We look after the pools of several research reactors, and we keep losing days to small things on the pool floor: dropped nuts, washers, swarf. I want a small tethered robot on wheels with an arm. It drives over the floor, shows us what is there and brings the bits up. Our own group will assemble, use and repair it, so ordinary tools and a small workshop have to be enough. We need about 20 a year for ourselves and sister labs. Aim for €12,000 each in parts and machining.

The pools are up to 20 m deep, filled with borated water, and there is radiation at the bottom. It has to be IP68, and easy to wipe clean when it comes out. One person lowers it, so keep it under 13 kg in air. It must drive through 250 mm gaps with the camera facing ahead, do at least 0.1 m/s and turn on the spot. Without moving the vehicle we want to look 80° to either side, and from 20° below level to 40° above, with its own light. The arm should lift 0.3 kg and pick M4 to M8 nuts and ordinary washers off a flat floor, at least 100 mm ahead of the vehicle's front. The operator must see the pick-up close to.

The console and its 30 m tether exist already. The tether is 10 mm thick, with 26 cores, two coaxial lines and one twisted pair. Motor drivers and dimmer sit in the console. It gives 24 V for motors and a separate 12 V for lamp and cameras; plan on 100 W in all. If someone hits the stop button, only the 24 V goes: the arm and camera must stay where they are, and the picture must stay on.

---

**What the pool asks for**

1. **Load cases.** Twenty metres of water press with 0.2 MPa. At the 13 kg limit the crawler weighs 128 N in air, the worst case for wheels and arm. With 0.3 kg at the lip and the arm straight out, the shoulder sees 0.3 × 9.81 × 0.29 = 0.9 N m from the load. Head and link, estimated at 0.6 and 0.2 kg, bring that to about 2.7 N m.

**Staying upright and dry**

2. **A steel hull under an aluminium turret.** The hull is 282 × 138 × 65 mm and displaces 2.5 litres, so water carries 2.5 kg of it. Its walls (5 mm) and deck (3 mm) hold about 0.36 litres of metal. In 316 stainless that is 1.9 kg more than in aluminium, low down, where it resists tipping when the arm reaches sideways. An all-steel crawler would endanger the 13 kg, so spine, turret and arm housing are 6061. Hull, spine and turret box are polished for wiping.

3. **The hull opens underneath.** A lid in the deck would mean lifting the turret off for every repair. The 4 mm belly plate closes on an O-ring, and the water presses it shut. Unsupported, a plate 128 mm wide and twice as long would see 0.61 × 0.2 × 128² / 4² = 125 MPa and bow over 1 mm. Four pillars stop it in the middle after 0.2 mm.

**Six wheels from two motors**

4. **One motor a side, geared to three wheels.** A motor per wheel would mean four more gear motors to pay for, and a wheel that grips alone would have only its own motor's torque. Instead, one 32 mm gear motor a side lies across the hull. Its 55-tooth gear drives two 50-tooth axle gears, and an idler reaches the third.
   - Torque: slipping all three wheels of a side takes 0.8 × 64 N × 0.045 m = 2.3 N m. The drive gives 2.6 at its rated 1.2 A, to which the console holds it, so it can skid round.
   - Speed: 27 rpm × 55/50 on 90 mm wheels is 0.14 m/s.

5. **Axles in cartridges.** Each 10 mm axle runs in a 6900 and a 6800 bearing, centres 15 mm apart, behind two lip seals. The tyre's middle is 10 mm outside the 6900. The whole weight on one wheel that scrapes sideways, at a friction of 0.8, puts up to (128 × 25 + 102 × 45) / 15 = 520 N on that bearing, whose static rating is about 1.27 kN. Once wheel and gear are off, a worn cartridge comes out as a unit.

**Turret and arm that stay put without power**

6. **Worm gears instead of brakes.** A plain gearhead could be driven backwards by the arm's weight and would need a brake on each axis. A single-start worm of module 1 and 12 mm has a lead angle of atan(1/12) = 4.8°, at which it should lock itself; greased, it has yet to prove that. The price is efficiency: about a third of the torque gets through.

7. **One worm unit, used three times.** Pan, tilt and shoulder share motor (0.45 N m, 90 rpm), worm, cage and block. The wheels set the ratios, so the shop makes 60 equal units a year, which helps the cost aim.

| Axis | Teeth | Rated torque | Speed | Need |
|---|---|---|---|---|
| Pan | 40 | 5.9 N m | 13.5°/s | friction only, on a level floor; up to 17 N is there at the lip, 349 mm out |
| Tilt | 22 | 3.3 N m | 24.5°/s | under 1.2 N m (1.2 kg estimated, its centre well within 100 mm) |
| Shoulder | 30 | 4.5 N m | 18°/s | about 2.7 N m |

   The throated bronze wheels are bought; cutting throats in-house would need tooling that 60 wheels a year don't repay.

8. **Lamp and camera on one tilt shaft.** They sit on either side of the turret box, so the light always follows the view. The lamp is a 20 W halogen bulb, which needs no electronics in the radiation. Hollow-shaft potentiometers report the three angles for the same reason.

9. **A wrist set by hand.** A fourth worm unit would hang its weight at the arm's end. Instead a knob squeezes the link between rubber washers through two disc springs. At 800 N and a friction of 0.3, two faces at 9 mm mean radius hold 2 × 0.3 × 800 × 0.009 = 4.3 N m; head and load need at most (0.6 + 0.3) × 9.81 × 0.081 = 0.7. The operator sets the angle before the dive.

**Picking up a washer that lies flat**

10. **A sweeping drum instead of fingers.** Two fingers must be aimed at a washer about 1 mm thick, through a camera. A 48 mm drum with three rubber-lipped blades sweeps a strip 54 mm wide into a bucket. The bucket's lip is a 0.5 mm spring leaf whose rounded edge rides on the floor; the blades' rubber clears the floor and the lip's ramp by 0.1 mm. The motor's 0.6 N m gives 17 N at the 36 mm tip radius. A small camera looks through the bucket's back at lip and blades.

**Cables**

11. **A board, then short looms.** The tether ends at a junction board with keyed plugs. Three looms climb the hollow pan shaft, where they only twist. Outside loops serve arm, lamp and camera. Each camera has its own coaxial line, and the pair controls the zoom.

**Making twenty a year**

- Housings, blocks and brackets: milled from plate. Casting tools would not pay at this number.
- Shafts, wheels, cartridges, lamp barrel, drum: turned from bar.
- Belly plate, scoop, link, cheeks, bucket: laser-cut, then bent or drilled.
- Tyres: vulcanised onto their wheels, into a well between two flanges.
- Bought: motors, worm wheels, bearings, seals, connectors, cameras, potentiometers.

**Assembly and service**

1. Build the axle cartridges and the three worm units on the bench.
2. Bolt the turret box to the pan shaft, pass it through the spine, and add wheel and worm unit.
3. Set the spine on the hull's dowels; fit the cartridges from outside, then drives, axle gears and board from below; screw the spine on from inside.
4. Close the belly plate.
5. Fit the tilt worm unit, wheel and potentiometer, pass the tilt shaft with the camera, pin the lamp on, and close the turret.
6. Add arm housing, bracket, link and head, then scoop, wheels and plugs.
7. Test hull and arm for leaks through their purge ports, then run every axis through its travel and check the cable loops.

**Check against the brief**

- 20 a year: the processes chosen suit it, but the hours for machining and assembly have still to be worked out.
- €12,000: not costed; parts and machining must be priced before release. The repeated worm unit, bought wheels and absence of casting tools serve it.
- Assembly and repair in a small workshop: met with hex keys, spanners, a nut driver, circlip pliers, pin punches, a hand press, a soldering iron and pin spanners for the hub caps and the jaw motor's cap. Bonded bearings must be warmed to come out, and a worn tyre is replaced with its wheel.
- 20 m and IP68: to be tested. Shaft seals are rated 4 bar against 2.
- Borated water: to be tested. Hull and scoop are stainless, wheels, arm and head mostly anodised, and seals are EPDM. Belly plate, spine, turret box, camera housing, the whole lamp with its bracket, axle cartridges and tether plug are plain or polished aluminium and must be watched for corrosion; any that pit in the test must be anodised.
- Radiation: to be tested. Cameras, motor encoders and the board's regulator still contain chips, and will age first.
- Wiping clean: to be tested. The hull is smooth; head and scoop have corners. A knife edge on the bucket lip would cut the hand that wipes it, so the edge is rounded to a radius of 0.1 mm; whether that is blunt enough, and whether washers still climb it, has to be tried.
- Under 13 kg: to be weighed. The estimate is 10 kg, but the sum of the pieces may pass 11 kg.
- 250 mm gap: met near level, about 210 mm over lamp and camera loops; how much of the other 40 mm the loops take at full tilt isn't shown, and must be measured before release.
- 0.1 m/s: met with 24 V at the motors, 0.14 m/s. Turning on the spot: met by torque.
- 80° each way: met, 90°. Tilt 20° down and 40° up: met, 23° and 45°.
- Own light: met.
- 0.3 kg: met at the shoulder; to be tested are the grip, and tipping under water with the arm straight out to one side.
- M4 to M8 nuts and washers: to be tested. An ordinary M4 washer is 0.8 mm thick, and blades that pass 0.8 mm above the floor would miss it. At 0.1 mm their rubber catches it. Over the lip's edge the gap grows to 0.6 mm, which still leaves 0.8 − 0.6 = 0.2 mm to push on. Very thin washers may be missed there, and thick ones may stall the drum: one for M8, 1.6 mm thick, must bend the rubber by 1.5 mm to pass under it. If trials show that it stalls, the rubber's hook must be made thinner or softer; trimming it would lose the M4 washers, which the brief asks for.
- 100 mm ahead: met, the lip touches down 153 mm beyond the scoop.
- Close view of the pick-up: met by the bucket camera.
- Existing tether: met. Motors (12), encoders (4), lamp (2), camera supply (2), potentiometers (5) and leak alarm (1) take its 26 cores.
- Existing voltages: open. To leave 24 and 12 V at the load, the console must give a drive 24 + 4.3 × 1.2 = 29 V and the lamp 12 + 4.3 × 1.7 = 19 V. Whether it can has to be asked of the buyer.
- 100 W: met only on paper, by a rule for the console. Without it, the crawler takes less while driving with one worm axis, lamp and cameras (58 + 11 + 20 + 3 = 92 W), but more if all six motors run at rated load: 118 W. Losses in the tether come on top: at 4.3 ohms a loop, drives and lamp alone lose 4.3 × (2 × 1.2² + 1.7²) = 25 W. At their 2 A peaks the drives by themselves would take 2 × 2 × 24 = 96 W and lose 4.3 × 2 × 2² = 34 W more. While the wheels drive, the console therefore keeps each drive to its rated 1.2 A, which is enough to skid round, holds the worm axes still and dims the lamp to 1.3 A, where it takes at most 20 × (1.3 / 1.7)² = 12 W. Drives, lamp, drum, cameras and board then take 58 + 12 + 5 + 3 + 1 = 79 W and the tether 4.3 × (2 × 1.2² + 1.3² + 0.2² + 0.3²) = 20 W, 99 W in all. That spares 1 W, so the tether's resistance and the lamp's draw must be measured, and the lamp dimmed further if they come out higher. The lamp then gives only about a fifth of its light; whether that is enough to drive by has to be tried. With the wheels at rest it may shine fully: three worm axes, drum, lamp, cameras and board take 32 + 5 + 20 + 3 + 1 = 61 W, and the tether 4.3 × (3 × 0.45² + 0.2² + 1.7² + 0.3²) = 16 W.
- Holding when 24 V drops: to be tested with greased worms; an axis that creeps needs a brake, which isn't in the model yet. The wheels have no brake and rely on their gearheads on a level floor. The picture stays on the 12 V supply.

Trade-offs I accept: fully tilted down, the camera passes only about 2 mm over a front tyre as the turret pans. The lamp bracket keeps 1.1 mm of wall between shaft bore and barrel clearance. Changing the pan seal means opening the belly.

Two sizes are first choices that trials must confirm: the rounding of the bucket lip and the thickness of the hook on the blades' rubber. Both trials hold up the crawler's release. The console's power rule holds up no parts, but must be set before the first dive.

design.py (build123d, millimetres) builds the pieces and their assembly, and ends with product, the parts list, where each made piece names the folder of its shop programs. Its other words: bodies: what moves as one, the first standing still; joins: how the copies of a body hold; joints: a tree, each at 0 in the pose drawn; stops: copies that meet at the end of a range; couples: gears, screws, belts and cables; rolls: how it runs on the floor; cables: drawn only; order: each copy with the way it comes from, and how far; show: about six seconds of the product at work; along: threaded on before the wire is fixed; yearly: how many are made in a year; spec: the ratings, loads, sizes and flows of such a product; drives: what moves each axis; tools: tool points with their payload. Part 1 of 5:

FILE: design.py
"""Tethered six-wheeled crawler for reactor pools: a panning turret with tilting lamp and camera, and an arm with a rotary jaw."""

import math
from functools import cache

from build123d import *


PAN, TILT, LEVER_RISE, HEAD_RISE, DRUM_TURN = 17, 8, 23, 15, -3

# Threads and screws: stainless A4, all set with medium threadlocker
PITCH = {2: 0.4, 2.5: 0.45, 3: 0.5, 4: 0.7, 5: 0.8, 6: 1}
CLEAR = {2: 2.2, 2.5: 2.9, 3: 3.4}
HEAD_D = {2: 3.8, 2.5: 4.5, 3: 5.5}
KEY_AF = {2: 1.5, 2.5: 2, 3: 2.5, 4: 3}
SINK = 2.24  # ISO 10642 head, times d
LEAD_IN, COUNTERBORE, RELIEF, FLAT_DEPTH = 0.3, 5, 1.5, 0.5
EDGE_BREAK = 0.3  # cut on the housings' outer edges, and not drawn
SPINE_THREAD, RIM_THREAD, BASE_THREAD, PAD_THREAD, BOSS_THREAD, WALL_THREAD, FLOOR_THREAD = 8, 7.5, 6.5, 5.5, 5, 4.8, 3.8  # depths of blind threads
RING_DEPTH, RING_GROOVE_W, RING_GROOVE = 1.15, 2, 1.2  # for 1.5 mm O-rings: depth in a face, width, depth in a spigot
RING_CORD, RING_LAND, FACE_GROOVE_W = 1.5, 0.75, 2.1  # housings close metal to metal on a ring in a groove
RIM_W = FACE_GROOVE_W + 2 * RING_LAND
CAP_RING_AT, CAP_SEAL_L, CAP_THREAD_L, CAP_BORE, CAP_ENTRY = 2.5, 5.5, 6, 0.2, (0.8, 1.1)  # screw caps seal in a plain bore that is wider than their thread
CUSHION_T, CUSHION_GAP = 0.5, 0.4
GLAND_THREAD, GLAND_PITCH, GLAND_H, CABLE_D = 8, 1, 13, 4.5

# End stops: pins that run in arc grooves
STOP_D, STOP_PLAY, STOP_DEPTH = 4, 0.6, 3.5
STOP_PINS = {"Shoulder stop": (STOP_D, 12), "Wrist stop": (STOP_D, 10), "Tilt stop": (STOP_D, 12), "Pan stop": (5, 14)}

# Bearings and seals: bore, outside, width, and the outside of the inner ring
B6800, B6900, B686, B698, B6804 = (10, 19, 5, 12.9), (10, 22, 6, 13.8), (6, 13, 5, 8.2), (8, 19, 6, 11.5), (20, 32, 7, 23.8)
SEAL_13, SEAL_10, SEAL_24, SEAL_4, AXLE_SEAL = (13, 22, 7), (10, 22, 7), (24, 35, 7), (4, 11, 4), (13, 22, 4)
SEAL_SEAT, SEAL_CONE = 7.3, (2, 3)  # depth of a seal's bore; DIN 3760 entry cone on a shaft: step in diameter, length
SHAFT_D, TRACK_D, NOSE_D, LIP_D = 10, SEAL_13[0], 12.5, 16
SLIP, SPIGOT_PLAY, BOND = 0.02, 0.03, 0.03  # off a shaft that slides into its hub, off a spigot, and room for retaining compound
SEAT_6800, SEAT_686, SEAT_698, SEAT_6804 = (size[1] + BOND for size in (B6800, B686, B698, B6804))

# Hull
WHEEL_D, AXLE_PITCH = 90, 105
AXLE_Z = WHEEL_D / 2
AXLES_X = (-AXLE_PITCH, 0, AXLE_PITCH)
HULL_L, HULL_W, HULL_R, HULL_BEVEL = 282, 138, 6, 4
BELLY_Z, BELLY_T, DECK_Z = 10, 4, 75
RIM_Z = BELLY_Z + BELLY_T
HULL_WALL, CEILING_Z, PAD_Z, HULL_CORNER, HULL_BOSS = 5, 72, 66, 8.5, 5.8
AXLE_PAD_W, AXLE_WALL = 36, 7  # the wall is thicker round each cartridge
BELLY_EDGE, END_SCREW_Y = 4, 38
BELLY_SCREWS = [(a * x, b * (HULL_W / 2 - BELLY_EDGE)) for x in (26, 78, 122) for a in (-1, 1) for b in (-1, 1)] + [
    (a * (HULL_L / 2 - BELLY_EDGE), b * END_SCREW_Y) for a in (-1, 1) for b in (-1, 1)]
CORD, CORD_LAND, CORD_GROOVE, CORD_DEPTH = 2, 1, 2.7, 1.5
PAD_W, PAD_EDGE, PAD_SCREW_Y = 43, 4.5, 17
LOOM_HOLE, LOOM_AT = 20, (91, 8)
DECK_GROMMET = (LOOM_HOLE, 14, DECK_Z - CEILING_Z)  # hole, bore, wall
PURGE_THREAD, PURGE_PORTS = 3, [(62, -42), (-24, -42)]
TETHER_Z, TETHER_RISE, TETHER_SEAT, TETHER_SINK, TETHER_THREAD, TETHER_PITCH = 41, 10, 41, 3.8, 30, 1.5
TETHER_MATE, TETHER_END, TETHER_D, TETHER_SCREW = 57, 186, 10, (45, 230)  # the lock screw: place along the socket and round it
TETHER_SPOT, TETHER_PAD = TETHER_SEAT + 0.4, (13, 48)

# Scoop
SCOOP_T, SCOOP_L, SCOOP_W, SCOOP_BACK, SCOOP_TIP, SCOOP_CHEEK, SCOOP_SAG = 2, 55, 128, 48, 5, 36, 4
SLOTS, SLOT_L, SLOT_W, SLOT_R, SLOT_PITCH, SLOT_START = 4, 36, 19, 1, 28, 8
SCOOP_SCREWS = [(b * END_SCREW_Y, z) for b in (-1, 1) for z in (32, 52)]

# Axles and wheels, measured outward from the hull's side
SPIGOT_D, CARTRIDGE_IN, CARTRIDGE_OUT, CARTRIDGE_LIP, CARTRIDGE_NECK = 28, -14.5, 15.5, 1, 24
FLANGE_D, FLANGE_T, CARTRIDGE_PCD, CARTRIDGE_NOSE, CARTRIDGE_RING = 42, 4, 35, 27, -3.5
TRACK_IN, AXLE_CONE, AXLE_SPACER_BORE = CARTRIDGE_OUT - 2 * AXLE_SEAL[2] - 0.5, 2, 10.1
BEARING_IN, BEARING_OUT = CARTRIDGE_IN + CARTRIDGE_LIP, TRACK_IN - B6900[2]  # a 6800 within the gear and a 6900 within the tyre, 15 mm apart
AXLE_IN, GEAR_HUB_IN, GEAR_IN, HUB_IN, HUB_OUT = -25, -23, -17, 16, 26
KEY_3, KEY_4 = (3, 8, 1.8, 1.4), (4, 10, 2.5, 1.8)  # DIN 6885: width, length, depth in shaft and hub
MOTOR_KEY = (3, 12, 1.8, 1.4)  # the gearhead's key, one size above what DIN 6885 gives its shaft
AXLE_KEYS, AXLE_END = (-18.5, 21), HUB_OUT - 0.5
CLIP_10, CLIP_8, CLIP_20 = (9.6, 1, 1.8, 3.3), (7.6, 0.8, 1.5, 3.2), (19, 1.2, 2.6, 4)  # DIN 471: groove, thickness, width, lug
WHEEL_IN, WHEEL_W, RIM_D, DISH_D, DISH_DEPTH, HUB_D = 4, 20, 72, 64, 4.5, 24
BEAD_D, BEAD_W = 68, 14  # the tyre fills a well between the rim's two flanges
TYRE_R, NOTCHES, NOTCH_W, NOTCH_DEPTH, NOTCH_L = 3, 18, 6, 2.5, 8
CAP_D, CAP_T, CAP_SCREW, CAP_STUD, CAP_PINS, CAP_PIN_D = 23, 3, 4, 7, 12, 1.5

# Wheel drives
MODULE, AXLE_TEETH, IDLER_TEETH, GEAR_W, BACKLASH = 1, 50, 55, 6, 0.1
IDLER_X, IDLER_Z, GEAR_HUB_D, GEAR_HOLE, GEAR_HOLE_PCD = AXLE_PITCH / 2, 43, 18, 10, 32
AXLE_HUB_D, GEAR_DISH, GEAR_WEB, DISH_R, AXLE_HOLE, AXLE_HOLE_PCD = 16, 26, 2, 0.5, 6.5, 35.5  # the axle gear is dished over the cartridge's neck
GEAR_Y = HULL_W / 2 + GEAR_IN
TIP_ROOM, TIP_ROOMS = (16, 0.8), [(a * IDLER_X, b * (GEAR_Y + GEAR_W / 2)) for a in (-1, 1) for b in (-1, 1)]  # recesses over and under the large gears
DRIVE_D, DRIVE_L, DRIVE_PILOT, DRIVE_PCD, DRIVE_SHAFT, DRIVE_FACE = 32, 90, 16, 26, 8, 48
DRIVE_GEARHEAD, DRIVE_CAN = 40, 25
CRADLE_W, CRADLE_T, CHEEK_W, MOTOR_CHEEK, IDLER_CHEEK, CHEEK_DROP, CRADLE_SCREW_X, CRADLE_SLOT = 48, 4, 32, 3.5, (44, 51), 15, 20, 10.5
CRADLE_SCREWS = [(a * CRADLE_SCREW_X, b * PAD_SCREW_Y) for a in (-1, 1) for b in (-1, 1)]
CRADLE_PINS, CRADLE_PIN_DEPTH, CRADLE_R = [(a * CRADLE_SCREW_X, 0) for a in (-1, 1)], 4.5, 6.5  # the dowels set the gears' centres; the second stands in a slot
PAD_PINS = [(a * IDLER_X + x, y) for a in (-1, 1) for x, y in CRADLE_PINS]
PILLAR_D, PILLAR_GAP, PILLAR_STUD, PILLAR_SHANK, PILLAR_AF, PILLAR_HEX_L = 6, 0.2, 8, 2.5, 5, 6
PILLAR_L = PAD_Z - CRADLE_T - RIM_Z - PILLAR_GAP
IDLER_BUSH, IDLER_PIN_L, IDLER_SHANK, IDLER_HEAD_D, IDLER_HEAD_T = (8, 10, 7.5, 15), 14.7, 7, 12, 1.5
DRIVE_SEAT, DRIVE_COLLAR = DRIVE_PILOT + 0.05, GEAR_Y - DRIVE_FACE
MOTOR_HUB, MOTOR_NOSE_D, GEAR_SCREW_Z = (-2, 11), 15, 8.5  # from the gear's inner face; the nose runs in the cradle's bore
MOTOR_KEY_Z = DRIVE_COLLAR + sum(MOTOR_HUB) / 2
RIB_T, RIB_EDGES, RIB_STEP, RIB_R = 3, (12, 5), -6, 3.2  # the cradle's ribs end so far over the motor's axis: beside its gearhead, and from the step on beside its can

# Junction board
BOARD_L, BOARD_W, BOARD_T, BOARD_CORNER, BOARD_HOLE, BOARD_SPACER = 50, 86, 1.6, 2, 12, 14
BOARD_SCREWS = [(a * 19.5, b * PAD_SCREW_Y) for a in (-1, 1) for b in (-1, 1)]
PAD_SCREWS = [(a * IDLER_X + x, y) for a in (-1, 1) for x, y in CRADLE_SCREWS] + BOARD_SCREWS
PLUGS = {"Tether header": (26, 0, 36), "Arm header": (11, 0, 14), "Turret header": (13, 0, -12), "Pan header": (5, 0, -24),
         "Left header": (6, -10, 25), "Right header": (6, 10, 25), "Probe header": (2, -17, 4), "Video header": (6, 0, -36)}  # ways, x, y
PROBE_AT = (-100, 0)

# Worm unit of pan, tilt and shoulder, measured from the mesh toward the motor
WORM_MODULE, WORM_D, WORM_L, WORM_NECK, WORM_END, WORM_SOCKET, WORM_SCREW_X = 1, 12, 16, 9.4, 34, 8.5, 29
WORM_LEAD = math.pi * WORM_MODULE
WORM_TIP, WORM_ROOT = WORM_D / 2 + WORM_MODULE, WORM_D / 2 - 1.25 * WORM_MODULE
THROAT_R, HOB_R = WORM_D / 2 - WORM_MODULE, WORM_TIP + 0.25 * WORM_MODULE  # the wheels' tips and roots wrap round the worm at these radii
WORM_TEETH = PAN_TEETH, TILT_TEETH, SHOULDER_TEETH = 40, 22, 30
PAN_CENTRES, TILT_CENTRES, SHOULDER_CENTRES = ((WORM_MODULE * count + WORM_D) / 2 for count in WORM_TEETH)
WORM_WHEEL_W, WORM_BACKLASH = 9, 0.05
FREE_BEARING, FIXED_BEARING = -17, 17  # a 686 that floats, and a 698 that takes the thrust
WORM_CLIP = FIXED_BEARING + B698[2]
CAGE_D, CAGE_BORE, CAGE_LIP, CAGE_TIP, CAGE_BEVEL, CAGE_FLANGE, CAGE_PITCH, CAGE_THREAD = 19, 15, 11, FREE_BEARING - 1, 2.5, 16, 16.4, 4.2
CAGE_WINDOW, CAGE_TROUGH, CAGE_FLAT = -12.5, 4, 8  # where the wheel's window begins, its floor, and the flat over the free bearing
BLOCK_X, BLOCK_END, BLOCK_W, BLOCK_H, BLOCK_SEAT, BLOCK_THREAD = 20.5, 36, 24, 22, 6, 9
CLIP_ROOM, MOTOR_SLOT, KEY_HOLE = (15.5, 4), (4, 27.5), 3.5  # for the circlip: bore, depth; for the motor's screws: width, floor
BLOCK_SCREWS, BLOCK_PINS = ([(x, b * 9) for b in (-1, 1)] for x in (WORM_SCREW_X, 33))
BLOCK_PIN_L, BLOCK_PIN_DEPTH = 22, 4  # the pins take the worm's thrust, and stand proud to be drawn
MOTOR_D, MOTOR_L, MOTOR_PILOT, MOTOR_PCD, MOTOR_SHAFT, MOTOR_STUB, MOTOR_THREAD_L = 22, 54, 12, 18, 4, 10, 4.5
WHEEL_HUB_D, TILT_HUB_L, SHOULDER_HUB_L, PIN_D, WHEEL_PIN = 16, 5.5, 4.3, 2.5, 6.5
SEAT_WALL = SEAL_SEAT + B6800[2] + 1  # a wall that holds seal and bearing
TILT_MESH, SHOULDER_MESH = (SEAT_WALL + hub + WORM_WHEEL_W / 2 for hub in (TILT_HUB_L, SHOULDER_HUB_L))  # from that wall's outside to the worm

# Pots: a pilot centres the body, its square end or a peg clocks it, and the rotor sits on a flat, which faces away from the square end in mid-travel
POT_10, POT_20 = (10, 20, 3.5), (20, 36, 5)  # bore, outside, height
POT_PILOTS = {POT_10: (13.6, LIP_D, 0.8), POT_20: (33, POT_20[1], 1.2)}  # bore, seat, length
POT_PLAY, POT_FLAT, POT_RECESS, PAN_POT_RECESS, POT_LEDGE = 0.05, 0.8, 1, 1.5, 3
POT_PEG, POT_PEG_HOLE, POT_PEG_AT, POT_COLLAR = (2.5, 2), 2.7, (14.5, -14.5), (18, 5)  # diameter and length; the tilt's rotor has a collar with a set screw
POT_SCREW_Z, POT_FOOT = POT_10[2] + 0.3 + POT_COLLAR[1] / 2, POT_10[1] / 2 + 2 * POT_PLAY

# Spine and pan axis
SPINE_FRONT, SPINE_REAR, SPINE_W, SPINE_TOP, SPINE_SLOPE, SPINE_R = -57, 115, 62, 121, 24, 5
WALL, BOSS_R, POCKET_R = 3, 3.5, 5.5
BULGE, BULGE_Y, BULGE_TOP = (-14, 47), 46, 107.5  # on the right side, round the pan's worm
SPINE_SCREWS = [(x, BULGE_Y - 5.5 if (x, b) == (31, 1) else b * 25.5) for x in (-31, 31, 81, 109) for b in (-1, 1)]  # clear of board and cradles
DOWEL_D, DOWEL_L, SPINE_DOWELS, SPINE_DOWEL_DEPTH = 3, 8, [(-51.5, 0), (109.5, 0)], 6
DOWEL_SLOT = (3.6, DOWEL_D + SPIGOT_PLAY)  # length and width: of two dowels one locates in a reamed hole, and the other clocks in a slot that points at it
PAN_MESH_Z, SPINE_BAND, SPINE_BAY_END, SPINE_STEP = 93, (-21, 48), 86, (101, 95)
PAN_RANGE, PAN_STOP_R, PAN_STOP_DEPTH = (-90, 90), 26, 3
SPINE_PAD_Z = PAN_MESH_Z + BLOCK_H / 2
PAN_UNIT_ANGLE = PAN + (6 - 1 / 4) * 360 / PAN_TEETH  # where the worm lies round the wheel
SOCKET_Y, SOCKET_THREAD, SOCKET_PITCH, ARM_PLUG_END = 12, 14, 1, 54
PAN_FLANGE_D, PAN_FLANGE_T, PAN_PCD, PAN_BORE, PAN_PILOT, PAN_END, PAN_LIP, PAN_RING = 46, 3, 37, 11, 18, 67, 28, 24
PAN_BEARINGS = (SPINE_TOP - SEAL_SEAT - B6804[2], DECK_Z - 0.5 - B6804[2])
PAN_FLAT_TOP = DECK_Z + POT_20[2] + 1  # the pot's flat lies on the side that the arm's weight lifts off the lower bearing
PAN_WHEEL_Z, PAN_HUB_D, PAN_KEY_Z = PAN_MESH_Z - WORM_WHEEL_W / 2, 27, 97

# Turret, about the pan axis
BOX_FRONT, BOX_REAR, BOX_W, BOX_Z, BOX_TOP, BOX_R, LID_BEVEL = -122, 32, 60, 125, 176, 3, 1.5
BOX_FLOOR, LID_T = 6, 3.6
PAN_STOP_Z = BOX_Z + PAN_STOP_DEPTH - 0.5 - STOP_PINS["Pan stop"][1]
PAN_TOP, LOOM_BUSH = BOX_Z + 4, (10, PAN_BORE, 10, 15)
BOX_RIM = BOX_TOP - LID_T
TILT_X, TILT_Z, SEAT_W = -93, BOX_Z + BOX_FLOOR + BLOCK_H / 2 + TILT_CENTRES, 28
TILT_RANGE, TILT_STOP_R, TILT_STOP_WALL = (-23, 45), 17, 9  # the left seat's wall runs on behind the stop
LID_SCREW_Y = 25.5
LID_SCREWS = [(x, b * LID_SCREW_Y) for x in (-66, -12, 27) for b in (-1, 1)]
FOOT_SCREWS = [(x, b * LID_SCREW_Y) for x in (-117, -46) for b in (-1, 1)]
BOX_GLAND_X, BOX_GLAND_Z = (-26, 8), 140  # left, right
TILT_FLANGE_D, TILT_FLANGE_T, TILT_PCD, TILT_END, TILT_PIN = 30, 4, 22, -41, -36
TILT_STOP_Y = STOP_DEPTH - 0.5 - BOX_W / 2 - STOP_PINS["Tilt stop"][1]
TILT_PINS = [(BOX_W / 2 - TILT_MESH + WHEEL_PIN, 90 - TILT), (TILT_PIN, 90)]  # place and turn
TILT_FLAT_Y, TILT_FLAT_W, TILT_FLAT_TURN = SEAT_WALL - BOX_W / 2 + POT_SCREW_Z, 4, -90 - sum(TILT_RANGE) / 2  # for the pot

# Lamp, along its axis forward from the tilt shaft
LAMP_Y, LAMP_DROP = -70, 11
BEZEL_D, BEZEL_BACK, BEZEL_FRONT, BEZEL_BORE, BEZEL_THREAD = 75, 85, 100, 60, 68
GLASS_D, GLASS_T, GLASS_AT, GLASS_PLAY, GLASS_RING = 64, 4, 93, 0.3, 58
GLASS_ROOM = GLASS_T + CUSHION_GAP  # a rubber cushion keeps each bezel off its glass
LAMP_PITCH, BEZEL_RELIEF, BULB_L, RING_STEPS = 1, BEZEL_THREAD + 0.4, 39, 6
BARREL_D, BARREL_NECK, BARREL_CONE, BARREL_REAR = 60, 48, (4, 46), -27
BULB_D, BULB_AT, RING_D, RING_L, BARREL_BORE, CAP_THREAD = 50, 77, 54, 15.8, 42, 43
LAMP_CAP_D, LAMP_CAP_L, LAMP_HEX, LAMP_HEX_L, LAMP_FLAT = 50, 14, 24, 12, 23.5
NECK_GROOVE, NECK_GROOVE_D = (-22.5, -21), 47
LAMP_CAP_BORE, LAMP_SCREW = 32, 4
CLAMP_D, CLAMP_X, CLAMP_W = 57, 11, 16
BRACE_ROOT, BRACE_FOOT, BRACE_TIP_Y, BRACE_TOP, BRACE_BOTTOM = (-24, 28), (-31, -41), -64, 15, -9  # from the tilt shaft to the clamp ring

# Main camera, forward from the tilt shaft
CAMERA_Y, CAMERA_W, CAMERA_DROP, CAMERA_FRONT, CAMERA_REAR = 37, 60, 14, 68, -36
CAMERA_BEZEL_T, CAMERA_BEZEL_ANGLE, WINDOW_D, WINDOW_BORE, BEZEL_SCREW = 14, 30, 40, 30, 17
BEZEL_LAND, BEZEL_GRIP, BEZEL_MOUTH, WINDOW_SEAT = 1, 6, 34, WINDOW_D + GLASS_PLAY
CAMERA_FLOOR, CAMERA_NOSE, WINDOW_RING = 7, 8, 33
CAMERA_DEPTH = CAMERA_W - LID_T
CAMERA_SCREWS = [(x, b * 26) for x in (-63, -16, 31.5) for b in (-1, 1)]
MODULE_SIZE, MODULE_X, MODULE_SCREWS = (62, 41, 41), -55, [(12, -12), (12, 12)]
SLED, SLED_W, SLED_SCREWS = (-45, 17), 34, [(x, y) for x in (-38, -4) for y in (-11, 11)]
SLED_T = (CAMERA_W - MODULE_SIZE[1]) / 2 - CAMERA_FLOOR

# Arm housing and shoulder
ARM_FRONT, ARM_REAR, ARM_W, ARM_SEAM, ARM_TOP_Z, ARM_NOSE_R, ARM_R = -172, -17, 40, 187, 229, 12, 2
SHOULDER_X, SHOULDER_Z = -150, 210
ARM_GLANDS, ARM_PORTS = (-93, 207), [(-54, 13), (-25, 13)]
LEAD_GLAND = (-74, 214)  # on the right side
KEEL, KEEL_STEP, EAR_T, EAR_R, BASE_T = (-138, -24), (-124, 179.5), 3, 4.5, 3
SHOULDER_Y, WORM_Z = SHOULDER_MESH - ARM_W / 2, SHOULDER_Z - SHOULDER_CENTRES
NOSE_BAY, NOSE_BAY_Y, ARM_POCKET_R = (-167.5, -137), 11.5, 4.5
NOSE_CEILINGS, ARM_PAD = ((NOSE_BAY[0], 223.5), (-161, 227)), (-126, -112, 4.7)  # front and height of each step; the worm block's pads: front, rear, half the gap
BED_PLAY, BED_WALL, BED_R = 0.5, 2, 2.5
ARM_SCREWS = [*((x, b * 17) for x in (-164, -142) for b in (-1, 1)), (-92, -16.5), (-40, -16.5), (-40, 16.5)]
SHOULDER_RANGE, STOP_R = (-36, 114), 15
SHOULDER_FLANGE_D, SHOULDER_FLANGE_T, SHOULDER_PCD, SHOULDER_RELIEF = 22, 4, 16, 9
SHOULDER_PIN, SHOULDER_END = SHOULDER_Y - WHEEL_PIN, NOSE_BAY_Y + POT_RECESS + B686[2]
SHOULDER_FLAT_Y, SHOULDER_FLAT_TURN = NOSE_BAY_Y - POT_10[2] - 0.5, 90 - LEVER_RISE - sum(SHOULDER_RANGE) / 2  # for the pot
SHOULDER_DOWEL, SHOULDER_DOWEL_L = (-SHOULDER_PCD / 2, 0), 6  # carries the arm's torque, in reamed holes
SHOULDER_DOWEL_DEPTHS = (6.6, 7.1)  # in the bracket: reamed, and drilled with a flat bottom

# Where lamp, camera, tilt and arm looms unplug: ways, size, middle of the underside
JUNCTIONS = {"Lamp plug": (2, (10, 9, 12), (BOX_GLAND_X[0], -15.5, BOX_Z + BOX_FLOOR)), "Camera plug": (6, (14, 9, 12), (BOX_GLAND_X[1], 16.5, BOX_Z + BOX_FLOOR)),
             "Tilt plug": (5, (12, 9, 12), (12, -17, BOX_Z + BOX_FLOOR)), "Arm splitter": (11, (10, 22, 10), (-49, 0, ARM_TOP_Z - WALL - 10))}

# Link, forward from the shoulder
LINK_Y, LINK_T, LINK_DEPTH, KNEE_X, DOGLEG, LINK_L, LINK_START = -29, 5, 28, 78.5, 65, 166.5, 36
LINK_HOLE, LINK_HOLE_COUNT, LINK_HOLE_PITCH, LINK_HOLE_FIRST = 22, 5, 31, 5
BRACKET_R, BRACKET_T, BRACKET_END = 19, 8, 64
BRACKET_BACK = LINK_Y + BRACKET_T
SHOULDER_FACE = BRACKET_BACK + 0.5 - SHOULDER_FLANGE_T
LINK_SCREWS = [(-x, b * 8.5) for x in (44, 59) for b in (-1, 1)]
LEAD_D, CLIP_PLACES, CLIP_SIDE, CLIP_REACH, CLIP_T, CLIP_THREAD = 3, (0.5, 3.5), 6, 5.5, 1.5, 3.2  # the tip camera's lead is clipped on between the holes

# Head, forward from the wrist
CHEEK_Y, CHEEK_T, CHEEK_LOW, CHEEK_SQUARE, CHEEK_BOSS, CHEEK_HOLE, CHEEK_HOLE_AT = 30, 4, -24, 40, 12.5, 19, (-39, -9.5)
DRUM_AT = (-73, -18)
WRIST_D, WRIST_DISC, WRIST_DISC_T, WRIST_PCD, WASHER_D, WASHER_T, SPACER_D = 8, 26, 3, 18, 25, 1, 14
KNOB_D, KNOB_T, KNOB_STEM, WRIST_RANGE = 25, 7, 4, (-117, 42)
DISC_SPRING, KNOB_NECK, KNOB_RECESS = (8.2, 16, 0.9, 1.05), 17, 2  # DIN 2093 A 16: bore, outside, thickness, height at 800 N (1.25 free)
KNOB_Y, KNOB_CLIP = CHEEK_Y + CHEEK_T + 2 * DISC_SPRING[3], (4, 9, 0.7)  # DIN 6799: groove, outside, thickness
WRIST_STOP_AT = 9  # along the link's edge
WRIST_THREAD, WRIST_SHANK, SPACER_Y = 6, 2 * (CHEEK_Y + CHEEK_T) + 3, LINK_Y + LINK_T + WASHER_T
WRIST_CLIP = WRIST_SHANK + KNOB_STEM + KNOB_T
WRIST_END = WRIST_CLIP + 2.5
SPACER_BORE, WASHER_BORE = 8.1, 8.3
BUCKET_T, BUCKET_AT, BUCKET_LEAN, BUCKET_H, BUCKET_TOP, BUCKET_LIP, BUCKET_BAR = 1, (-8, -42), 9, 47, 29, 46, (22, 27)
BUCKET_SCREWS, BUCKET_FLOOR, FLOAT_HOLE = [(10, 39), (10, 27)], 43, 4  # the far cheek's wide holes let it settle on the drum's spigot
LEAF_T, LEAF_W, LEAF_R, LEAF_H, LEAF_KNEE, RAMP_ANGLE, RAMP_DROP = 0.5, 55, 2, 31, 44, 18, 2  # the lip's edge hangs so far under the bucket
LEAF_REACH = LEAF_KNEE + (BUCKET_T + LEAF_T + RAMP_DROP) / math.tan(math.radians(RAMP_ANGLE))
LEAF_EDGE_R = 0.1  # a knife edge would cut the hand that wipes it
LEAF_TOE = LEAF_REACH - LEAF_EDGE_R / math.tan(math.radians(RAMP_ANGLE / 2))  # where the rounded edge meets the floor
CLINCH_HOLE, BAR_L = 4.2, 2 * (CHEEK_Y - BUCKET_T) - 0.5
CAN_D, CAN_BORE, CAN_MOUTH, CAN_NOSE, CAN_FLANGE_D, CAN_PCD, CAN_CAP_L, CAN_THREAD = 25, 22.25, -71, 12, 38, 32, 6, 23
CAN_SEAT = CAN_D + SPIGOT_PLAY
JAW_FACE, JAW_MOTOR_L, JAW_STUB, JAW_SEAT, JAW_THROAT = 5, 58, 20, MOTOR_PILOT + 0.05, 7
CAN_PITCH, CAN_CUP, CAN_PINS, CAN_PIN_D, CAN_CABLE = 0.75, (17, 7), 17, 2, CABLE_D + 0.2
PACKING_THREAD, PACKING_AT, PACKING_FLOOR, PACKING_L, PACKING_SQUEEZE = 10, -0.5, 5.5, 5, 1  # where thread and pocket end; the sleeve's free length, less 20 % when fitted
THRUST_RING, PACKING_SHANK = (8.8, 3), 5.5  # the screw keeps 1 mm of thread ahead of its tip, and 1 mm under its head
PACKING_TIP = PACKING_FLOOR - PACKING_L + PACKING_SQUEEZE - THRUST_RING[1]
DRUM_D, DRUM_L, DRUM_MOUTH = 48, 54, 41
DRUM_BORE, DRUM_STEP, DRUM_WEB, DRUM_SCREW_Y, DRUM_RING = 36, -20.5, 15, 21, (25.1, 40.7, 5)
BLADE_R, BLADE_T, BLADE_TIP, BLADE_ROOT, BLADE_SCREW_R, BLADE_SCREW_Y, LIP_T = 35.2, 2.5, 33, 21.5, 28, 13, 1.5  # the rubber clears floor and ramp by 0.1
HOOK_W, HOOK_T, LIP_HOLE = 3, 5, 2.7  # the rubber's hooked tip stands over the screws' heads
BLADES, BLADE_SLOT = (0, 120, 240), BLADE_T + 0.1
TONGUE_L, MORTISE_L, TONGUE_SEAT, TONGUE_HOLE = 26, 29, 4, 9  # each blade's tongue passes through the drum's wall, and is screwed to it
TONGUE_SCREWS = [(21, -9), (21, 9)]
DRUM_BUSH, DRUM_PLAY, DRUM_KEY_HOLE, DRUM_THREAD_R = (6, 8, 4, 12), 0.12, 3.5, 8
BULLET_D, BULLET_L, BULLET_Z, BULLET_PROUD, BULLET_SEAT, BULLET_HOLE = 14, 28, 20, 4, 14.05, 14.5  # the tip camera looks through the bucket's back
HOLDER_T, HOLDER_W, HOLDER_TOP, HOLDER_FOOT, HOLDER_SCREWS = 8, 32, 9.5, 11, (-12, 12)

FACING = {"+Z": (0, 0, 0), "-Z": (180, 0, 0), "+Y": (-90, 0, 0), "-Y": (90, 0, 0), "+X": (0, 90, 0), "-X": (0, -90, 0)}
DOWN = (Align.CENTER, Align.CENTER, Align.MAX)
UP = (Align.CENTER, Align.CENTER, Align.MIN)


def at(x=0, y=0, z=0, facing="+Z", spin=0):
    """A place whose z axis faces that way, spun about it."""
    return Pos(x, y, z) * Rot(*FACING[facing]) * Rot(0, 0, spin)


def polar(r, angle):
    return r * math.cos(math.radians(angle)), r * math.sin(math.radians(angle))


def bolt_circle(pcd, count, start=45):
    return [polar(pcd / 2, start + k * 360 / count) for k in range(count)]


# Bolt circles
CARTRIDGE_SCREWS = bolt_circle(CARTRIDGE_PCD, 4)
DRIVE_SCREWS = bolt_circle(DRIVE_PCD, 4)
GEAR_HOLES = bolt_circle(GEAR_HOLE_PCD, 8)
AXLE_HOLES = bolt_circle(AXLE_HOLE_PCD, 12)
MOTOR_SCREWS = bolt_circle(MOTOR_PCD, 2, 0)
CAGE_SCREWS = [(a * CAGE_PITCH / 2, b * CAGE_PITCH / 2) for a in (-1, 1) for b in (-1, 1)]
PAN_SCREWS = bolt_circle(PAN_PCD, 4)
TILT_SCREWS = bolt_circle(TILT_PCD, 4)
SHOULDER_SCREWS = bolt_circle(SHOULDER_PCD, 3, 0)
WRIST_SCREWS = bolt_circle(WRIST_PCD, 3, 30)
CAN_SCREWS = bolt_circle(CAN_PCD, 4)


def drill(d, depth):
    Cylinder(d / 2, depth, align=DOWN, mode=Mode.SUBTRACT)


def pilot_depth(d, depth):
    return depth + 1.5 * PITCH[d] + 0.1


def tap(d, depth):
    """A blind thread with its drilled run-out."""
    drill(d, depth)
    drill(d - PITCH[d], pilot_depth(d, depth))


def countersink(d, depth):
    drill(CLEAR[d], depth)
    Cone(0, SINK * d / 2, SINK * d / 2, align=DOWN, mode=Mode.SUBTRACT)


def seat(d, depth, lead=LEAD_IN):
    """A bore with its lead-in."""
    drill(d, depth)
    Cone(d / 2, d / 2 + lead, lead, align=DOWN, mode=Mode.SUBTRACT)


def outline(*corners):
    """Half section of a turned piece. A corner is (diameter, z) or (diameter, z, chamfer)."""
    points, out = [Vector(c[0] / 2, c[1]) for c in corners], []
    for k, (p, c) in enumerate(zip(points, corners)):
        near = (points[k - 1], points[(k + 1) % len(points)])
        out += [p + (q - p).normalized() * c[2] for q in near] if len(c) > 2 else [p]
    with BuildSketch(Plane.XZ) as half:
        with BuildLine():
            Polyline(*out, close=True)
        make_face()
    return half.sketch


def cavity(x0, x1, width, r, bosses=(), boss_r=BOSS_R, pads=(), grow=0, y=0):
    """A milled room with corners of r that goes round screw bosses and pads (x, y, length, width, corner)."""
    with BuildSketch() as room:
        with Locations(((x0 + x1) / 2, y)):
            Rectangle(x1 - x0 - 2 * r, width - 2 * r)
        if bosses:
            with Locations(*bosses):
                Circle(boss_r + r, mode=Mode.SUBTRACT)
        for *middle, length, across, corner in pads:
            with Locations(tuple(middle)):
                RectangleRounded(length + 2 * r, across + 2 * r, corner + r, mode=Mode.SUBTRACT)
        offset(amount=r + grow)
    return room.sketch


def plate(x0, x1, width, r, y=0):
    with BuildSketch() as flat:
        with Locations(((x0 + x1) / 2, y)):
            RectangleRounded(x1 - x0, width, r)
    return flat.sketch


def teeth(module, count, backlash):
    """Involute teeth of 20 degrees, one of them on +x."""
    pitch, pressure = module * count / 2, math.radians(20)
    base, tip, root = pitch * math.cos(pressure), pitch + module, pitch - 1.25 * module
    involute = lambda r: math.tan(a := math.acos(min(base / r, 1))) - a
    half = lambda r: math.degrees((math.pi * module - 2 * backlash) / (4 * pitch) + involute(pitch) - involute(r))
    flank, step = (root, pitch - 0.1 * module, tip), 360 / count
    with BuildSketch() as wheel:
        with BuildLine():
            for a in (k * step for k in range(count)):
                ThreePointArc(*[polar(r, a - half(r)) for r in flank])
                ThreePointArc(polar(tip, a - half(tip)), polar(tip, a), polar(tip, a + half(tip)))
                ThreePointArc(*[polar(r, a + half(r)) for r in flank[::-1]])
                Line(polar(root, a + half(root)), polar(root, a + step - half(root)))
        make_face()
    return wheel.sketch


def gap_edge(count, r, z, side):
    """The point at radius r and height z on one flank of a wheel's tooth gap: the farthest that the worm's thread reaches as the two turn."""
    pitch, reached = WORM_MODULE * count / 2, []
    for turn in (math.radians(k / 10) for k in range(-400, 401)):
        depth = pitch + WORM_D / 2 - r * math.cos(turn)
        if (on_worm := math.hypot(depth, z)) < HOB_R + 1e-6:
            flank = WORM_LEAD * math.atan2(z, depth) / math.tau + side * (WORM_LEAD / 2 - worm_gap(on_worm) + WORM_BACKLASH)
            reached.append(side * (turn + (flank - r * math.sin(turn)) / pitch))
    return polar(r, side * math.degrees(max(reached)))


def worm_teeth(count):
    """A throated rim about z = 0, with a tooth on +x; each flank meets the right-hand worm along a line."""
    pitch, face = WORM_MODULE * count / 2, WORM_WHEEL_W / 2
    centres, outside = pitch + WORM_D / 2, pitch + 1.2 * WORM_MODULE
    with BuildPart() as gap:
        for z in (k * (face + 0.1) / 3 for k in range(-3, 4)):
            root, top = centres - math.sqrt(HOB_R ** 2 - z ** 2), outside + 0.1
            with BuildSketch(Plane.XY.offset(z)):
                with BuildLine():
                    flanks = [Spline(*[gap_edge(count, root + (top - root) * share, z, side) for share in (0, 0.06, 0.2, 0.45, 0.7, 1)]) for side in (-1, 1)]
                    for end in (0, 1):
                        Line(flanks[0] @ end, flanks[1] @ end)
                make_face()
        loft()
    with BuildPart() as rim:
        Cylinder(outside, WORM_WHEEL_W)
        Torus(centres, THROAT_R, mode=Mode.SUBTRACT)
        with PolarLocations(0, count, 180 / count):
            add(gap.part, mode=Mode.SUBTRACT)
    return rim.part


def shaft_flat(d, turn, z0, z1):
    """The flat that clocks a pot's rotor."""
    with Locations(at(0, 0, z0, spin=turn) * Pos(d / 2 - POT_FLAT, 0, 0)):
        Box(d, d, z1 - z0, align=(Align.MIN, Align.CENTER, Align.MIN), mode=Mode.SUBTRACT)


def hub_keyway(bore, key, z0, z1):
    with Locations((0, 0, z0)):
        Box(bore / 2 + key[3], key[0], z1 - z0, align=(Align.MIN, Align.CENTER, Align.MIN), mode=Mode.SUBTRACT)


def shaft_keyway(d, key, z):
    """The cutter for a closed keyway on the +x side."""
    with BuildPart() as cutter:
        with BuildSketch(Plane.YZ.offset(d / 2 - key[2])):
            with Locations((0, z)):
                SlotOverall(key[1], key[0], rotation=90)
        extrude(amount=key[0])
    return cutter.part


def clip_groove(d, clip, z):
    """Corners of a DIN 471 groove whose ring bears at z, from below."""
    return [(d, z - clip[1] - 0.1), (clip[0], z - clip[1] - 0.1), (clip[0], z), (d, z)]


def ring_groove(d, bore, z):
    """Corners of the groove for a 1.5 mm O-ring at z, on a spigot of d in that bore."""
    floor, low, high = bore - 2 * RING_GROOVE, z - RING_GROOVE_W / 2, z + RING_GROOVE_W / 2
    return [(d, low), (floor, low), (floor, high), (d, high)]


def face_groove(bore):
    """For a 1.5 mm O-ring of that bore."""
    Cylinder(bore / 2 + 1.8, RING_DEPTH, align=DOWN, mode=Mode.SUBTRACT)
    Cylinder(bore / 2 - 0.3, RING_DEPTH, align=DOWN)


def rim_groove(edge):
    """For a 1.5 mm O-ring along a rim; edge(d) gives the outline at d from the rim's inner edge."""
    with BuildSketch() as groove:
        add(edge(RING_LAND + FACE_GROOVE_W))
        add(edge(RING_LAND), mode=Mode.SUBTRACT)
    return groove.sketch


def seal_entry(d, z, length=SEAL_CONE[1]):
    """Corners of the cone that opens a seal's lip onto a track of d, from below."""
    return [(d - SEAL_CONE[0], z), (d, z + length)]


def cap_socket(d, z):
    """Corners of the thread of d, the plain bore and the 20 degree lead-in, out to a mouth at z."""
    bore = d + CAP_BORE
    return [(d, z + CAP_SEAL_L + CAP_THREAD_L), (d, z + CAP_SEAL_L), (bore, z + CAP_SEAL_L), (bore, z + CAP_ENTRY[1]), (bore + CAP_ENTRY[0], z)]


def cap_spigot(d, pitch):
    """Corners of a cap from its shoulder inward: the O-ring lies behind the thread, and never passes it."""
    bore, neck, seal = d + CAP_BORE, d - 1.5 * pitch, CAP_SEAL_L - 0.5
    spigot = bore - 2 * SPIGOT_PLAY
    return [(spigot, 0), *ring_groove(spigot, bore, CAP_RING_AT), (spigot, seal), (neck, seal), (neck, seal + RELIEF), (d, seal + RELIEF), (d, seal + CAP_THREAD_L, 0.6 * pitch)]


def stop_way(centre, r, start, sweep, pin):
    """The arc groove in which a stop pin runs."""
    with BuildSketch() as groove:
        with BuildLine(mode=Mode.PRIVATE) as travel:
            CenterArc(centre, r, start, sweep)
        SlotArc(travel.edge(), STOP_PINS[pin][0] + STOP_PLAY)
    return groove.sketch


def cover(outside, screws, d, bevel):
    with BuildPart() as lid:
        extrude(outside, amount=LID_T)
        chamfer(lid.edges().group_by(Axis.Z)[-1], bevel)
        with Locations(*[(x, y, LID_T) for x, y in screws]):
            drill(CLEAR[d], LID_T)
    return lid.part


# Frames
SIDES = [Location(), Rot(0, 0, 180)]  # left, right
TETHER = Pos(HULL_L / 2, 0, TETHER_Z) * Rot(0, 90 - TETHER_RISE, 0) * Pos(0, 0, -TETHER_SINK)
ARM_SOCKET = Pos(SPINE_REAR - SPINE_SLOPE / 2, SOCKET_Y, SPINE_TOP - SPINE_SLOPE / 2) * Rot(0, 45, 0)
PAN_UNIT = Pos(*polar(PAN_CENTRES, PAN_UNIT_ANGLE), PAN_MESH_Z) * Rot(0, 0, PAN_UNIT_ANGLE - 90) * Rot(180, 0, 0)
TILT_UNIT = Pos(TILT_X, BOX_W / 2 - TILT_MESH, TILT_Z - TILT_CENTRES)
SHOULDER_UNIT = Pos(SHOULDER_X, SHOULDER_Y, WORM_Z)
SHOULDER_BLOCK = SHOULDER_UNIT * Rot(180, 0, 0)  # hangs in the housing that bears its wheel
KNEE = Pos(-KNEE_X, 0, 0) * Rot(0, -DOGLEG, 0)
BUCKET = Pos(BUCKET_AT[0], 0, BUCKET_AT[1]) * Rot(0, -BUCKET_LEAN, 0)
BLADE_SEATS = [Rot(0, 0, a) * at(0, BLADE_T / 2, 0, "-Y") for a in BLADES]


def spot(frame, x=0, y=0, z=0):
    return tuple(round(v, 4) for v in (frame * Pos(x, y, z)).position)


def way(frame, x=0, y=0, z=0):
    return [round(a - b, 6) for a, b in zip((frame * Pos(x, y, z)).position, frame.position)]


def block_seats(unit, places=BLOCK_SCREWS):
    return [unit * Pos(x, y, -BLOCK_H / 2) for x, y in places]


def block_holes(unit, depth):
    """Threads and pin holes under a worm block."""
    with Locations(*block_seats(unit)):
        tap(2.5, depth)
    with Locations(*block_seats(unit, BLOCK_PINS)):
        drill(PIN_D, BLOCK_PIN_DEPTH)


# Hull


def hull_room(grow=0, pads=()):
    x = HULL_L / 2 - HULL_WALL
    pad = (HULL_L / 2, 0, 2 * TETHER_PAD[0], TETHER_PAD[1], HULL_BOSS)
    return cavity(-x, x, HULL_W - 2 * HULL_WALL, HULL_CORNER, BELLY_SCREWS, HULL_BOSS, [pad, *pads], grow)


def make_hull():
    with BuildPart() as hull:
        with BuildSketch(Plane.XY.offset(RIM_Z)):
            RectangleRounded(HULL_L, HULL_W, HULL_R)
        extrude(amount=DECK_Z - RIM_Z)
        chamfer(hull.edges().group_by(Axis.Z)[-1], HULL_BEVEL)
        pads = [(x, side * HULL_W / 2, AXLE_PAD_W, 2 * AXLE_WALL, 2) for x in AXLES_X for side in (-1, 1)]
        for room, ceiling in ((hull_room(), AXLE_Z - AXLE_PAD_W / 2), (hull_room(pads=pads), CEILING_Z)):
            with BuildSketch(Plane.XY.offset(RIM_Z)):
                add(room)
            extrude(amount=ceiling - RIM_Z, mode=Mode.SUBTRACT)
        with BuildSketch(Plane.XY.offset(RIM_Z)):  # groove for the 2 mm cord
            add(hull_room(CORD_LAND + CORD_GROOVE))
            add(hull_room(CORD_LAND), mode=Mode.SUBTRACT)
        extrude(amount=CORD_DEPTH, mode=Mode.SUBTRACT)
        with BuildSketch(Plane.XY.offset(PAD_Z)):  # pads for pan bearing, cradles and board
            RectangleRounded(2 * (IDLER_X - CRADLE_SCREW_X + PAD_EDGE), PAD_W, PAD_EDGE)
            with GridLocations(2 * (IDLER_X + CRADLE_SCREW_X), 0, 2, 1):
                SlotOverall(PAD_W, 2 * PAD_EDGE, rotation=90)
        extrude(amount=CEILING_Z - PAD_Z)
        with Locations(*[at(x, y, RIM_Z, "-Z") for x, y in BELLY_SCREWS]):
            tap(3, RIM_THREAD)
        with Locations(*[at(x, y, PAD_Z, "-Z") for x, y in PAD_SCREWS]):
            tap(3, PAD_THREAD)
        with Locations(*[at(x, y, PAD_Z, "-Z") for x, y in PAD_PINS]):
            drill(DOWEL_D, CRADLE_PIN_DEPTH)
        with Locations(*[at(x, y, CEILING_Z, "-Z") for x, y in TIP_ROOMS]):
            drill(*TIP_ROOM)
        with Locations((*POT_PEG_AT, DECK_Z)):
            drill(POT_PEG_HOLE, POT_PEG[1] + 0.5)
        with Locations((0, 0, DECK_Z - PAN_POT_RECESS)):
            seat(SEAT_6804, DECK_Z - PAN_POT_RECESS - PAN_BEARINGS[1])
        with Locations((0, 0, DECK_Z)):
            seat(POT_20[1], PAN_POT_RECESS)
            drill(PAN_LIP, DECK_Z - PAD_Z)
            for d, places in ((CLEAR[3], SPINE_SCREWS), (DOWEL_D, SPINE_DOWELS), (PURGE_THREAD, PURGE_PORTS), (LOOM_HOLE, [LOOM_AT])):
                with Locations(*places):
                    drill(d, DECK_Z - CEILING_Z)
        with Locations(*[side * at(x, -HULL_W / 2, AXLE_Z, "-Y") for side in SIDES for x in AXLES_X]):
            seat(SPIGOT_D, AXLE_WALL + 3.5, 0.8)
            with Locations(*CARTRIDGE_SCREWS):
                tap(3, WALL_THREAD)
        with Locations(*[at(-HULL_L / 2, y, z, "-X") for y, z in SCOOP_SCREWS]):
            tap(3, PAD_THREAD)
        with Locations(TETHER):  # M30 x 1.5
            Cylinder(TETHER_SPOT / 2, 2 * TETHER_SINK + 1, align=UP, mode=Mode.SUBTRACT)
            drill(TETHER_THREAD, TETHER_PAD[0])
    return hull.part


def make_belly_plate():
    with BuildPart() as belly:
        extrude(plate(-HULL_L / 2, HULL_L / 2, HULL_W, HULL_R), amount=BELLY_T)
        with Locations(*[at(x, y, 0, "-Z") for x, y in BELLY_SCREWS]):
            countersink(3, BELLY_T)
        with Locations(*[(x, y, BELLY_T) for x, y in TIP_ROOMS]):
            drill(*TIP_ROOM)
    return belly.part


def bend(t, length):
    """A quarter bend of inside radius t along z, about the origin, from +x to +y."""
    with BuildPart() as corner:
        Cylinder(2 * t, length, arc_size=90, align=(Align.MIN, Align.MIN, Align.CENTER))
        Cylinder(t, length, mode=Mode.SUBTRACT)
    return corner.part


def scoop_slots():
    return [(SLOT_START + SLOT_L / 2 - SCOOP_L, (k - (SLOTS - 1) / 2) * SLOT_PITCH) for k in range(SLOTS)]


def scoop_cheek():
    """Tip, middle and heel of a cheek's top edge."""
    tip, heel = (-SCOOP_L, SCOOP_TIP), (-2 * SCOOP_T, SCOOP_CHEEK)
    return tip, ((tip[0] + heel[0]) / 2, (tip[1] + heel[1]) / 2 - SCOOP_SAG), heel


def make_scoop():
    t, turn = SCOOP_T, 2 * SCOOP_T
    length, width = SCOOP_L - turn, SCOOP_W - 2 * turn
    tip, middle, heel = scoop_cheek()
    with BuildPart() as scoop:
        with BuildSketch():
            with Locations((-turn - length / 2, 0)):
                Rectangle(length, width)
            with Locations(*scoop_slots()):
                RectangleRounded(SLOT_L, SLOT_W, SLOT_R, mode=Mode.SUBTRACT)
        extrude(amount=t)
        with BuildSketch(Plane.YZ.offset(-t)):
            with Locations((0, (SCOOP_BACK + turn) / 2)):
                Rectangle(width, SCOOP_BACK - turn)
            with Locations(*[(y, z - BELLY_Z) for y, z in SCOOP_SCREWS]):
                Circle(CLEAR[3] / 2, mode=Mode.SUBTRACT)
        extrude(amount=t)
        with BuildSketch(Plane.XZ.offset(SCOOP_W / 2 - t), Plane.XZ.offset(-SCOOP_W / 2)):
            with BuildLine():
                ThreePointArc(tip, middle, heel)
                Polyline(heel, (-turn, turn), (-SCOOP_L, turn), tip)
            make_face()
        extrude(amount=t)
        add(at(-turn, 0, turn, "+Y") * bend(t, width))
        for side, spin in ((1, 0), (-1, -90)):
            add(at(-turn - length / 2, side * width / 2, turn, "+X", spin) * bend(t, length))
    return scoop.part

def make_cartridge():
    d = SPIGOT_D - SPIGOT_PLAY
    with BuildPart() as cartridge:
        revolve(outline((LIP_D, CARTRIDGE_IN), (CARTRIDGE_NECK, CARTRIDGE_IN, 0.5), (CARTRIDGE_NECK, -AXLE_WALL - 1), (d, -AXLE_WALL - 1, 0.8),
                        *ring_groove(d, SPIGOT_D, CARTRIDGE_RING), (d, 0),
                        (FLANGE_D, 0), (FLANGE_D, FLANGE_T, 0.5), (CARTRIDGE_NOSE, FLANGE_T), (CARTRIDGE_NOSE, CARTRIDGE_OUT, 0.5),
                        (B6900[1], CARTRIDGE_OUT, 0.5), (B6900[1], BEARING_OUT), (SEAT_6800, BEARING_OUT, LEAD_IN),
                        (SEAT_6800, BEARING_IN), (LIP_D, BEARING_IN)), Axis.Z)
        with Locations(*[(x, y, FLANGE_T) for x, y in CARTRIDGE_SCREWS]):
            drill(CLEAR[3], FLANGE_T)
    return cartridge.part


def make_axle():
    end, d = AXLE_END, SHAFT_D - SLIP
    with BuildPart() as axle:
        revolve(outline((0, AXLE_IN), (d, AXLE_IN, LEAD_IN), *clip_groove(d, CLIP_10, GEAR_HUB_IN), (d, BEARING_IN - 0.5), (SHAFT_D, BEARING_IN), (SHAFT_D, TRACK_IN),
                        *seal_entry(TRACK_D, TRACK_IN, AXLE_CONE), (TRACK_D, HUB_IN, LEAD_IN), (d, HUB_IN), (d, end, LEAD_IN), (0, end)), Axis.Z)
        for z in AXLE_KEYS:
            add(shaft_keyway(SHAFT_D, KEY_3, z), mode=Mode.SUBTRACT)
        with Locations((0, 0, end)):
            tap(CAP_SCREW, CAP_STUD + 1)
    return axle.part


def make_bearing_spacer():
    """Stands between the inner rings of an axle's bearings."""
    length = BEARING_OUT - BEARING_IN - B6800[2]
    with BuildPart() as spacer:
        revolve(outline((AXLE_SPACER_BORE, 0), (NOSE_D, 0), (NOSE_D, length), (AXLE_SPACER_BORE, length)), Axis.Z)
    return spacer.part


def spur_gear(count, bore, hole=GEAR_HOLE, holes=GEAR_HOLES):
    with BuildPart() as gear:
        extrude(teeth(MODULE, count, BACKLASH), amount=GEAR_W)
        with Locations((0, 0, GEAR_W)):
            seat(bore, GEAR_W)
            with Locations(*holes):
                drill(hole, GEAR_W)
    return gear.part


def make_axle_gear():
    back, nose = GEAR_HUB_IN - GEAR_IN, BEARING_IN - GEAR_IN
    with BuildPart() as gear:
        add(spur_gear(AXLE_TEETH, SHAFT_D, AXLE_HOLE, AXLE_HOLES))
        with Locations((0, 0, GEAR_W)):
            drill(GEAR_DISH, GEAR_W - GEAR_WEB)
        revolve(outline((SHAFT_D, back), (AXLE_HUB_D, back, LEAD_IN), (AXLE_HUB_D, 0, 0.5), (AXLE_HUB_D + 2, 0), (AXLE_HUB_D + 2, 1), (NOSE_D, 1), (NOSE_D, nose),
                        (SHAFT_D, nose, LEAD_IN)), Axis.Z)
        fillet(gear.edges().filter_by(Plane.XY).filter_by_position(Axis.Z, GEAR_WEB - 0.01, GEAR_WEB + 0.01), DISH_R)
        hub_keyway(SHAFT_D, KEY_3, back, nose)
    return gear.part


def make_motor_gear():
    """A set screw on the key holds the gear along the shaft, and takes up its play when the drive reverses."""
    nose, end = MOTOR_HUB
    with BuildPart() as gear:
        add(spur_gear(IDLER_TEETH, DRIVE_SHAFT))
        revolve(outline((DRIVE_SHAFT, nose, LEAD_IN), (MOTOR_NOSE_D, nose, LEAD_IN), (MOTOR_NOSE_D, 0, 0.5), (GEAR_HUB_D + 2, 0), (GEAR_HUB_D + 2, GEAR_W),
                        (GEAR_HUB_D, GEAR_W, 0.5), (GEAR_HUB_D, end, LEAD_IN), (DRIVE_SHAFT, end)), Axis.Z)
        hub_keyway(DRIVE_SHAFT, MOTOR_KEY, nose, end)
        with Locations(at(GEAR_HUB_D / 2, 0, GEAR_SCREW_Z, "+X")):
            drill(3, GEAR_HUB_D / 2)
    return gear.part


def make_idler_gear():
    return spur_gear(IDLER_TEETH, IDLER_BUSH[1])


def make_idler_pin():
    grip, shank, d, top = IDLER_CHEEK[1] - IDLER_CHEEK[0], IDLER_SHANK - BOND, IDLER_BUSH[0] - SPIGOT_PLAY, IDLER_PIN_L + IDLER_HEAD_T
    with BuildPart() as pin:
        revolve(outline((0, 0), (shank, 0, LEAD_IN), (shank, grip), (d, grip), (d, IDLER_PIN_L), (IDLER_HEAD_D, IDLER_PIN_L), (IDLER_HEAD_D, top, LEAD_IN), (0, top)), Axis.Z)
    return pin.part


def make_motor_cradle():
    """A channel round the motor: its ribs carry both cheeks back to the screws."""
    top, outer = PAD_Z - IDLER_Z, DRIVE_FACE + MOTOR_CHEEK
    with BuildPart() as cradle:
        with BuildSketch(Plane.XY.offset(top - CRADLE_T)):
            with Locations((0, (IDLER_CHEEK[1] - outer) / 2)):
                Rectangle(CHEEK_W, IDLER_CHEEK[1] + outer)
            RectangleRounded(CRADLE_W, PAD_W, 3)
            offset(amount=CRADLE_R)
            offset(amount=-CRADLE_R)
            for d, places in ((CLEAR[3], CRADLE_SCREWS), (DOWEL_D, CRADLE_PINS[:1])):
                with Locations(*places):
                    Circle(d / 2, mode=Mode.SUBTRACT)
            with Locations(CRADLE_PINS[1]):
                SlotOverall(*DOWEL_SLOT, mode=Mode.SUBTRACT)
        extrude(amount=CRADLE_T)
        for y0, y1, drop in ((-outer, -DRIVE_FACE, CHEEK_DROP), (*IDLER_CHEEK, CHEEK_DROP / 2)):
            with Locations((0, (y0 + y1) / 2, -drop)):
                Box(CHEEK_W, y1 - y0, top - CRADLE_T + drop, align=UP)
        for y0, edge in zip((-DRIVE_FACE, RIB_STEP), RIB_EDGES):
            with BuildSketch(Plane.XY.offset(edge)):
                with Locations((0, y0)):
                    Rectangle(CHEEK_W, IDLER_CHEEK[0] - y0, align=(Align.CENTER, Align.MIN))
                with Locations((0, -DRIVE_FACE)):
                    RectangleRounded(CHEEK_W - 2 * RIB_T, DRIVE_FACE + IDLER_CHEEK[0], RIB_R, align=(Align.CENTER, Align.MIN), mode=Mode.SUBTRACT)
            extrude(amount=top - CRADLE_T - edge)
        with Locations(at(0, -outer, 0, "-Y")):
            drill(DRIVE_SEAT, MOTOR_CHEEK)
            Box(CRADLE_SLOT, CHEEK_DROP, MOTOR_CHEEK, align=(Align.CENTER, Align.MAX, Align.MAX), mode=Mode.SUBTRACT)
            with Locations(*DRIVE_SCREWS):
                countersink(3, MOTOR_CHEEK)
        with Locations(at(0, IDLER_CHEEK[1], 0, "+Y")):
            drill(IDLER_SHANK, IDLER_CHEEK[1] - IDLER_CHEEK[0])
    return cradle.part


def make_pillar():
    """Holds a cradle up, and bears the belly plate when the water presses it in."""
    with BuildPart() as pillar:
        revolve(outline((0, -PILLAR_L), (PILLAR_D, -PILLAR_L), (PILLAR_D, 0), (3, 0), (3, PILLAR_STUD, 0.4), (0, PILLAR_STUD)), Axis.Z)
        with BuildSketch(Plane.XY.offset(-PILLAR_L)):  # for a nut driver
            Circle(PILLAR_D)
            RegularPolygon(PILLAR_AF / 2, 6, major_radius=False, mode=Mode.SUBTRACT)
        extrude(amount=PILLAR_HEX_L, mode=Mode.SUBTRACT)
    return pillar.part


def make_wheel():
    face, hub, flange = WHEEL_W - DISH_DEPTH, (HUB_IN - WHEEL_IN, HUB_OUT - WHEEL_IN), (WHEEL_W - BEAD_W) / 2
    with BuildPart() as wheel:
        revolve(outline((SHAFT_D, hub[0], LEAD_IN), (DISH_D, hub[0]), (DISH_D, 0, 0.5), (RIM_D, 0),
                        (RIM_D, flange), (BEAD_D, flange), (BEAD_D, flange + BEAD_W), (RIM_D, flange + BEAD_W),
                        (RIM_D, WHEEL_W), (DISH_D, WHEEL_W, 0.5), (DISH_D, face), (HUB_D, face), (HUB_D, hub[1], LEAD_IN), (SHAFT_D, hub[1])), Axis.Z)
        hub_keyway(SHAFT_D, KEY_3, *hub)
    return wheel.part


def make_tyre():
    """Vulcanised onto its wheel."""
    with BuildPart() as tyre:
        Cylinder(WHEEL_D / 2, WHEEL_W)
        fillet(tyre.edges().filter_by(GeomType.CIRCLE), TYRE_R)
        Cylinder(RIM_D / 2, WHEEL_W, mode=Mode.SUBTRACT)
        Cylinder(RIM_D / 2, BEAD_W)
        Cylinder(BEAD_D / 2, BEAD_W, mode=Mode.SUBTRACT)
    return tyre.part


def make_notched_tyre():
    with BuildPart() as tyre:
        add(make_tyre())
        for side, start in ((1, 0), (-1, 180 / NOTCHES)):
            with Locations((0, 0, side * (WHEEL_W - NOTCH_L) / 2)):
                with PolarLocations(WHEEL_D / 2, NOTCHES, start):
                    Box(2 * NOTCH_DEPTH, NOTCH_W, NOTCH_L, mode=Mode.SUBTRACT)
    return tyre.part


def make_hub_cap():
    with BuildPart() as cap:
        revolve(outline((0, -CAP_STUD), (CAP_SCREW, -CAP_STUD, 0.5), (CAP_SCREW, -RELIEF), (CAP_SCREW - 1, -RELIEF), (CAP_SCREW - 1, 0), (CAP_D, 0), (CAP_D, CAP_T, 0.8), (0, CAP_T)), Axis.Z)
        with Locations(*[(x, y, CAP_T) for x, y in bolt_circle(CAP_PINS, 2, 0)]):
            drill(CAP_PIN_D, CAP_T / 2)  # for a pin spanner
    return cap.part
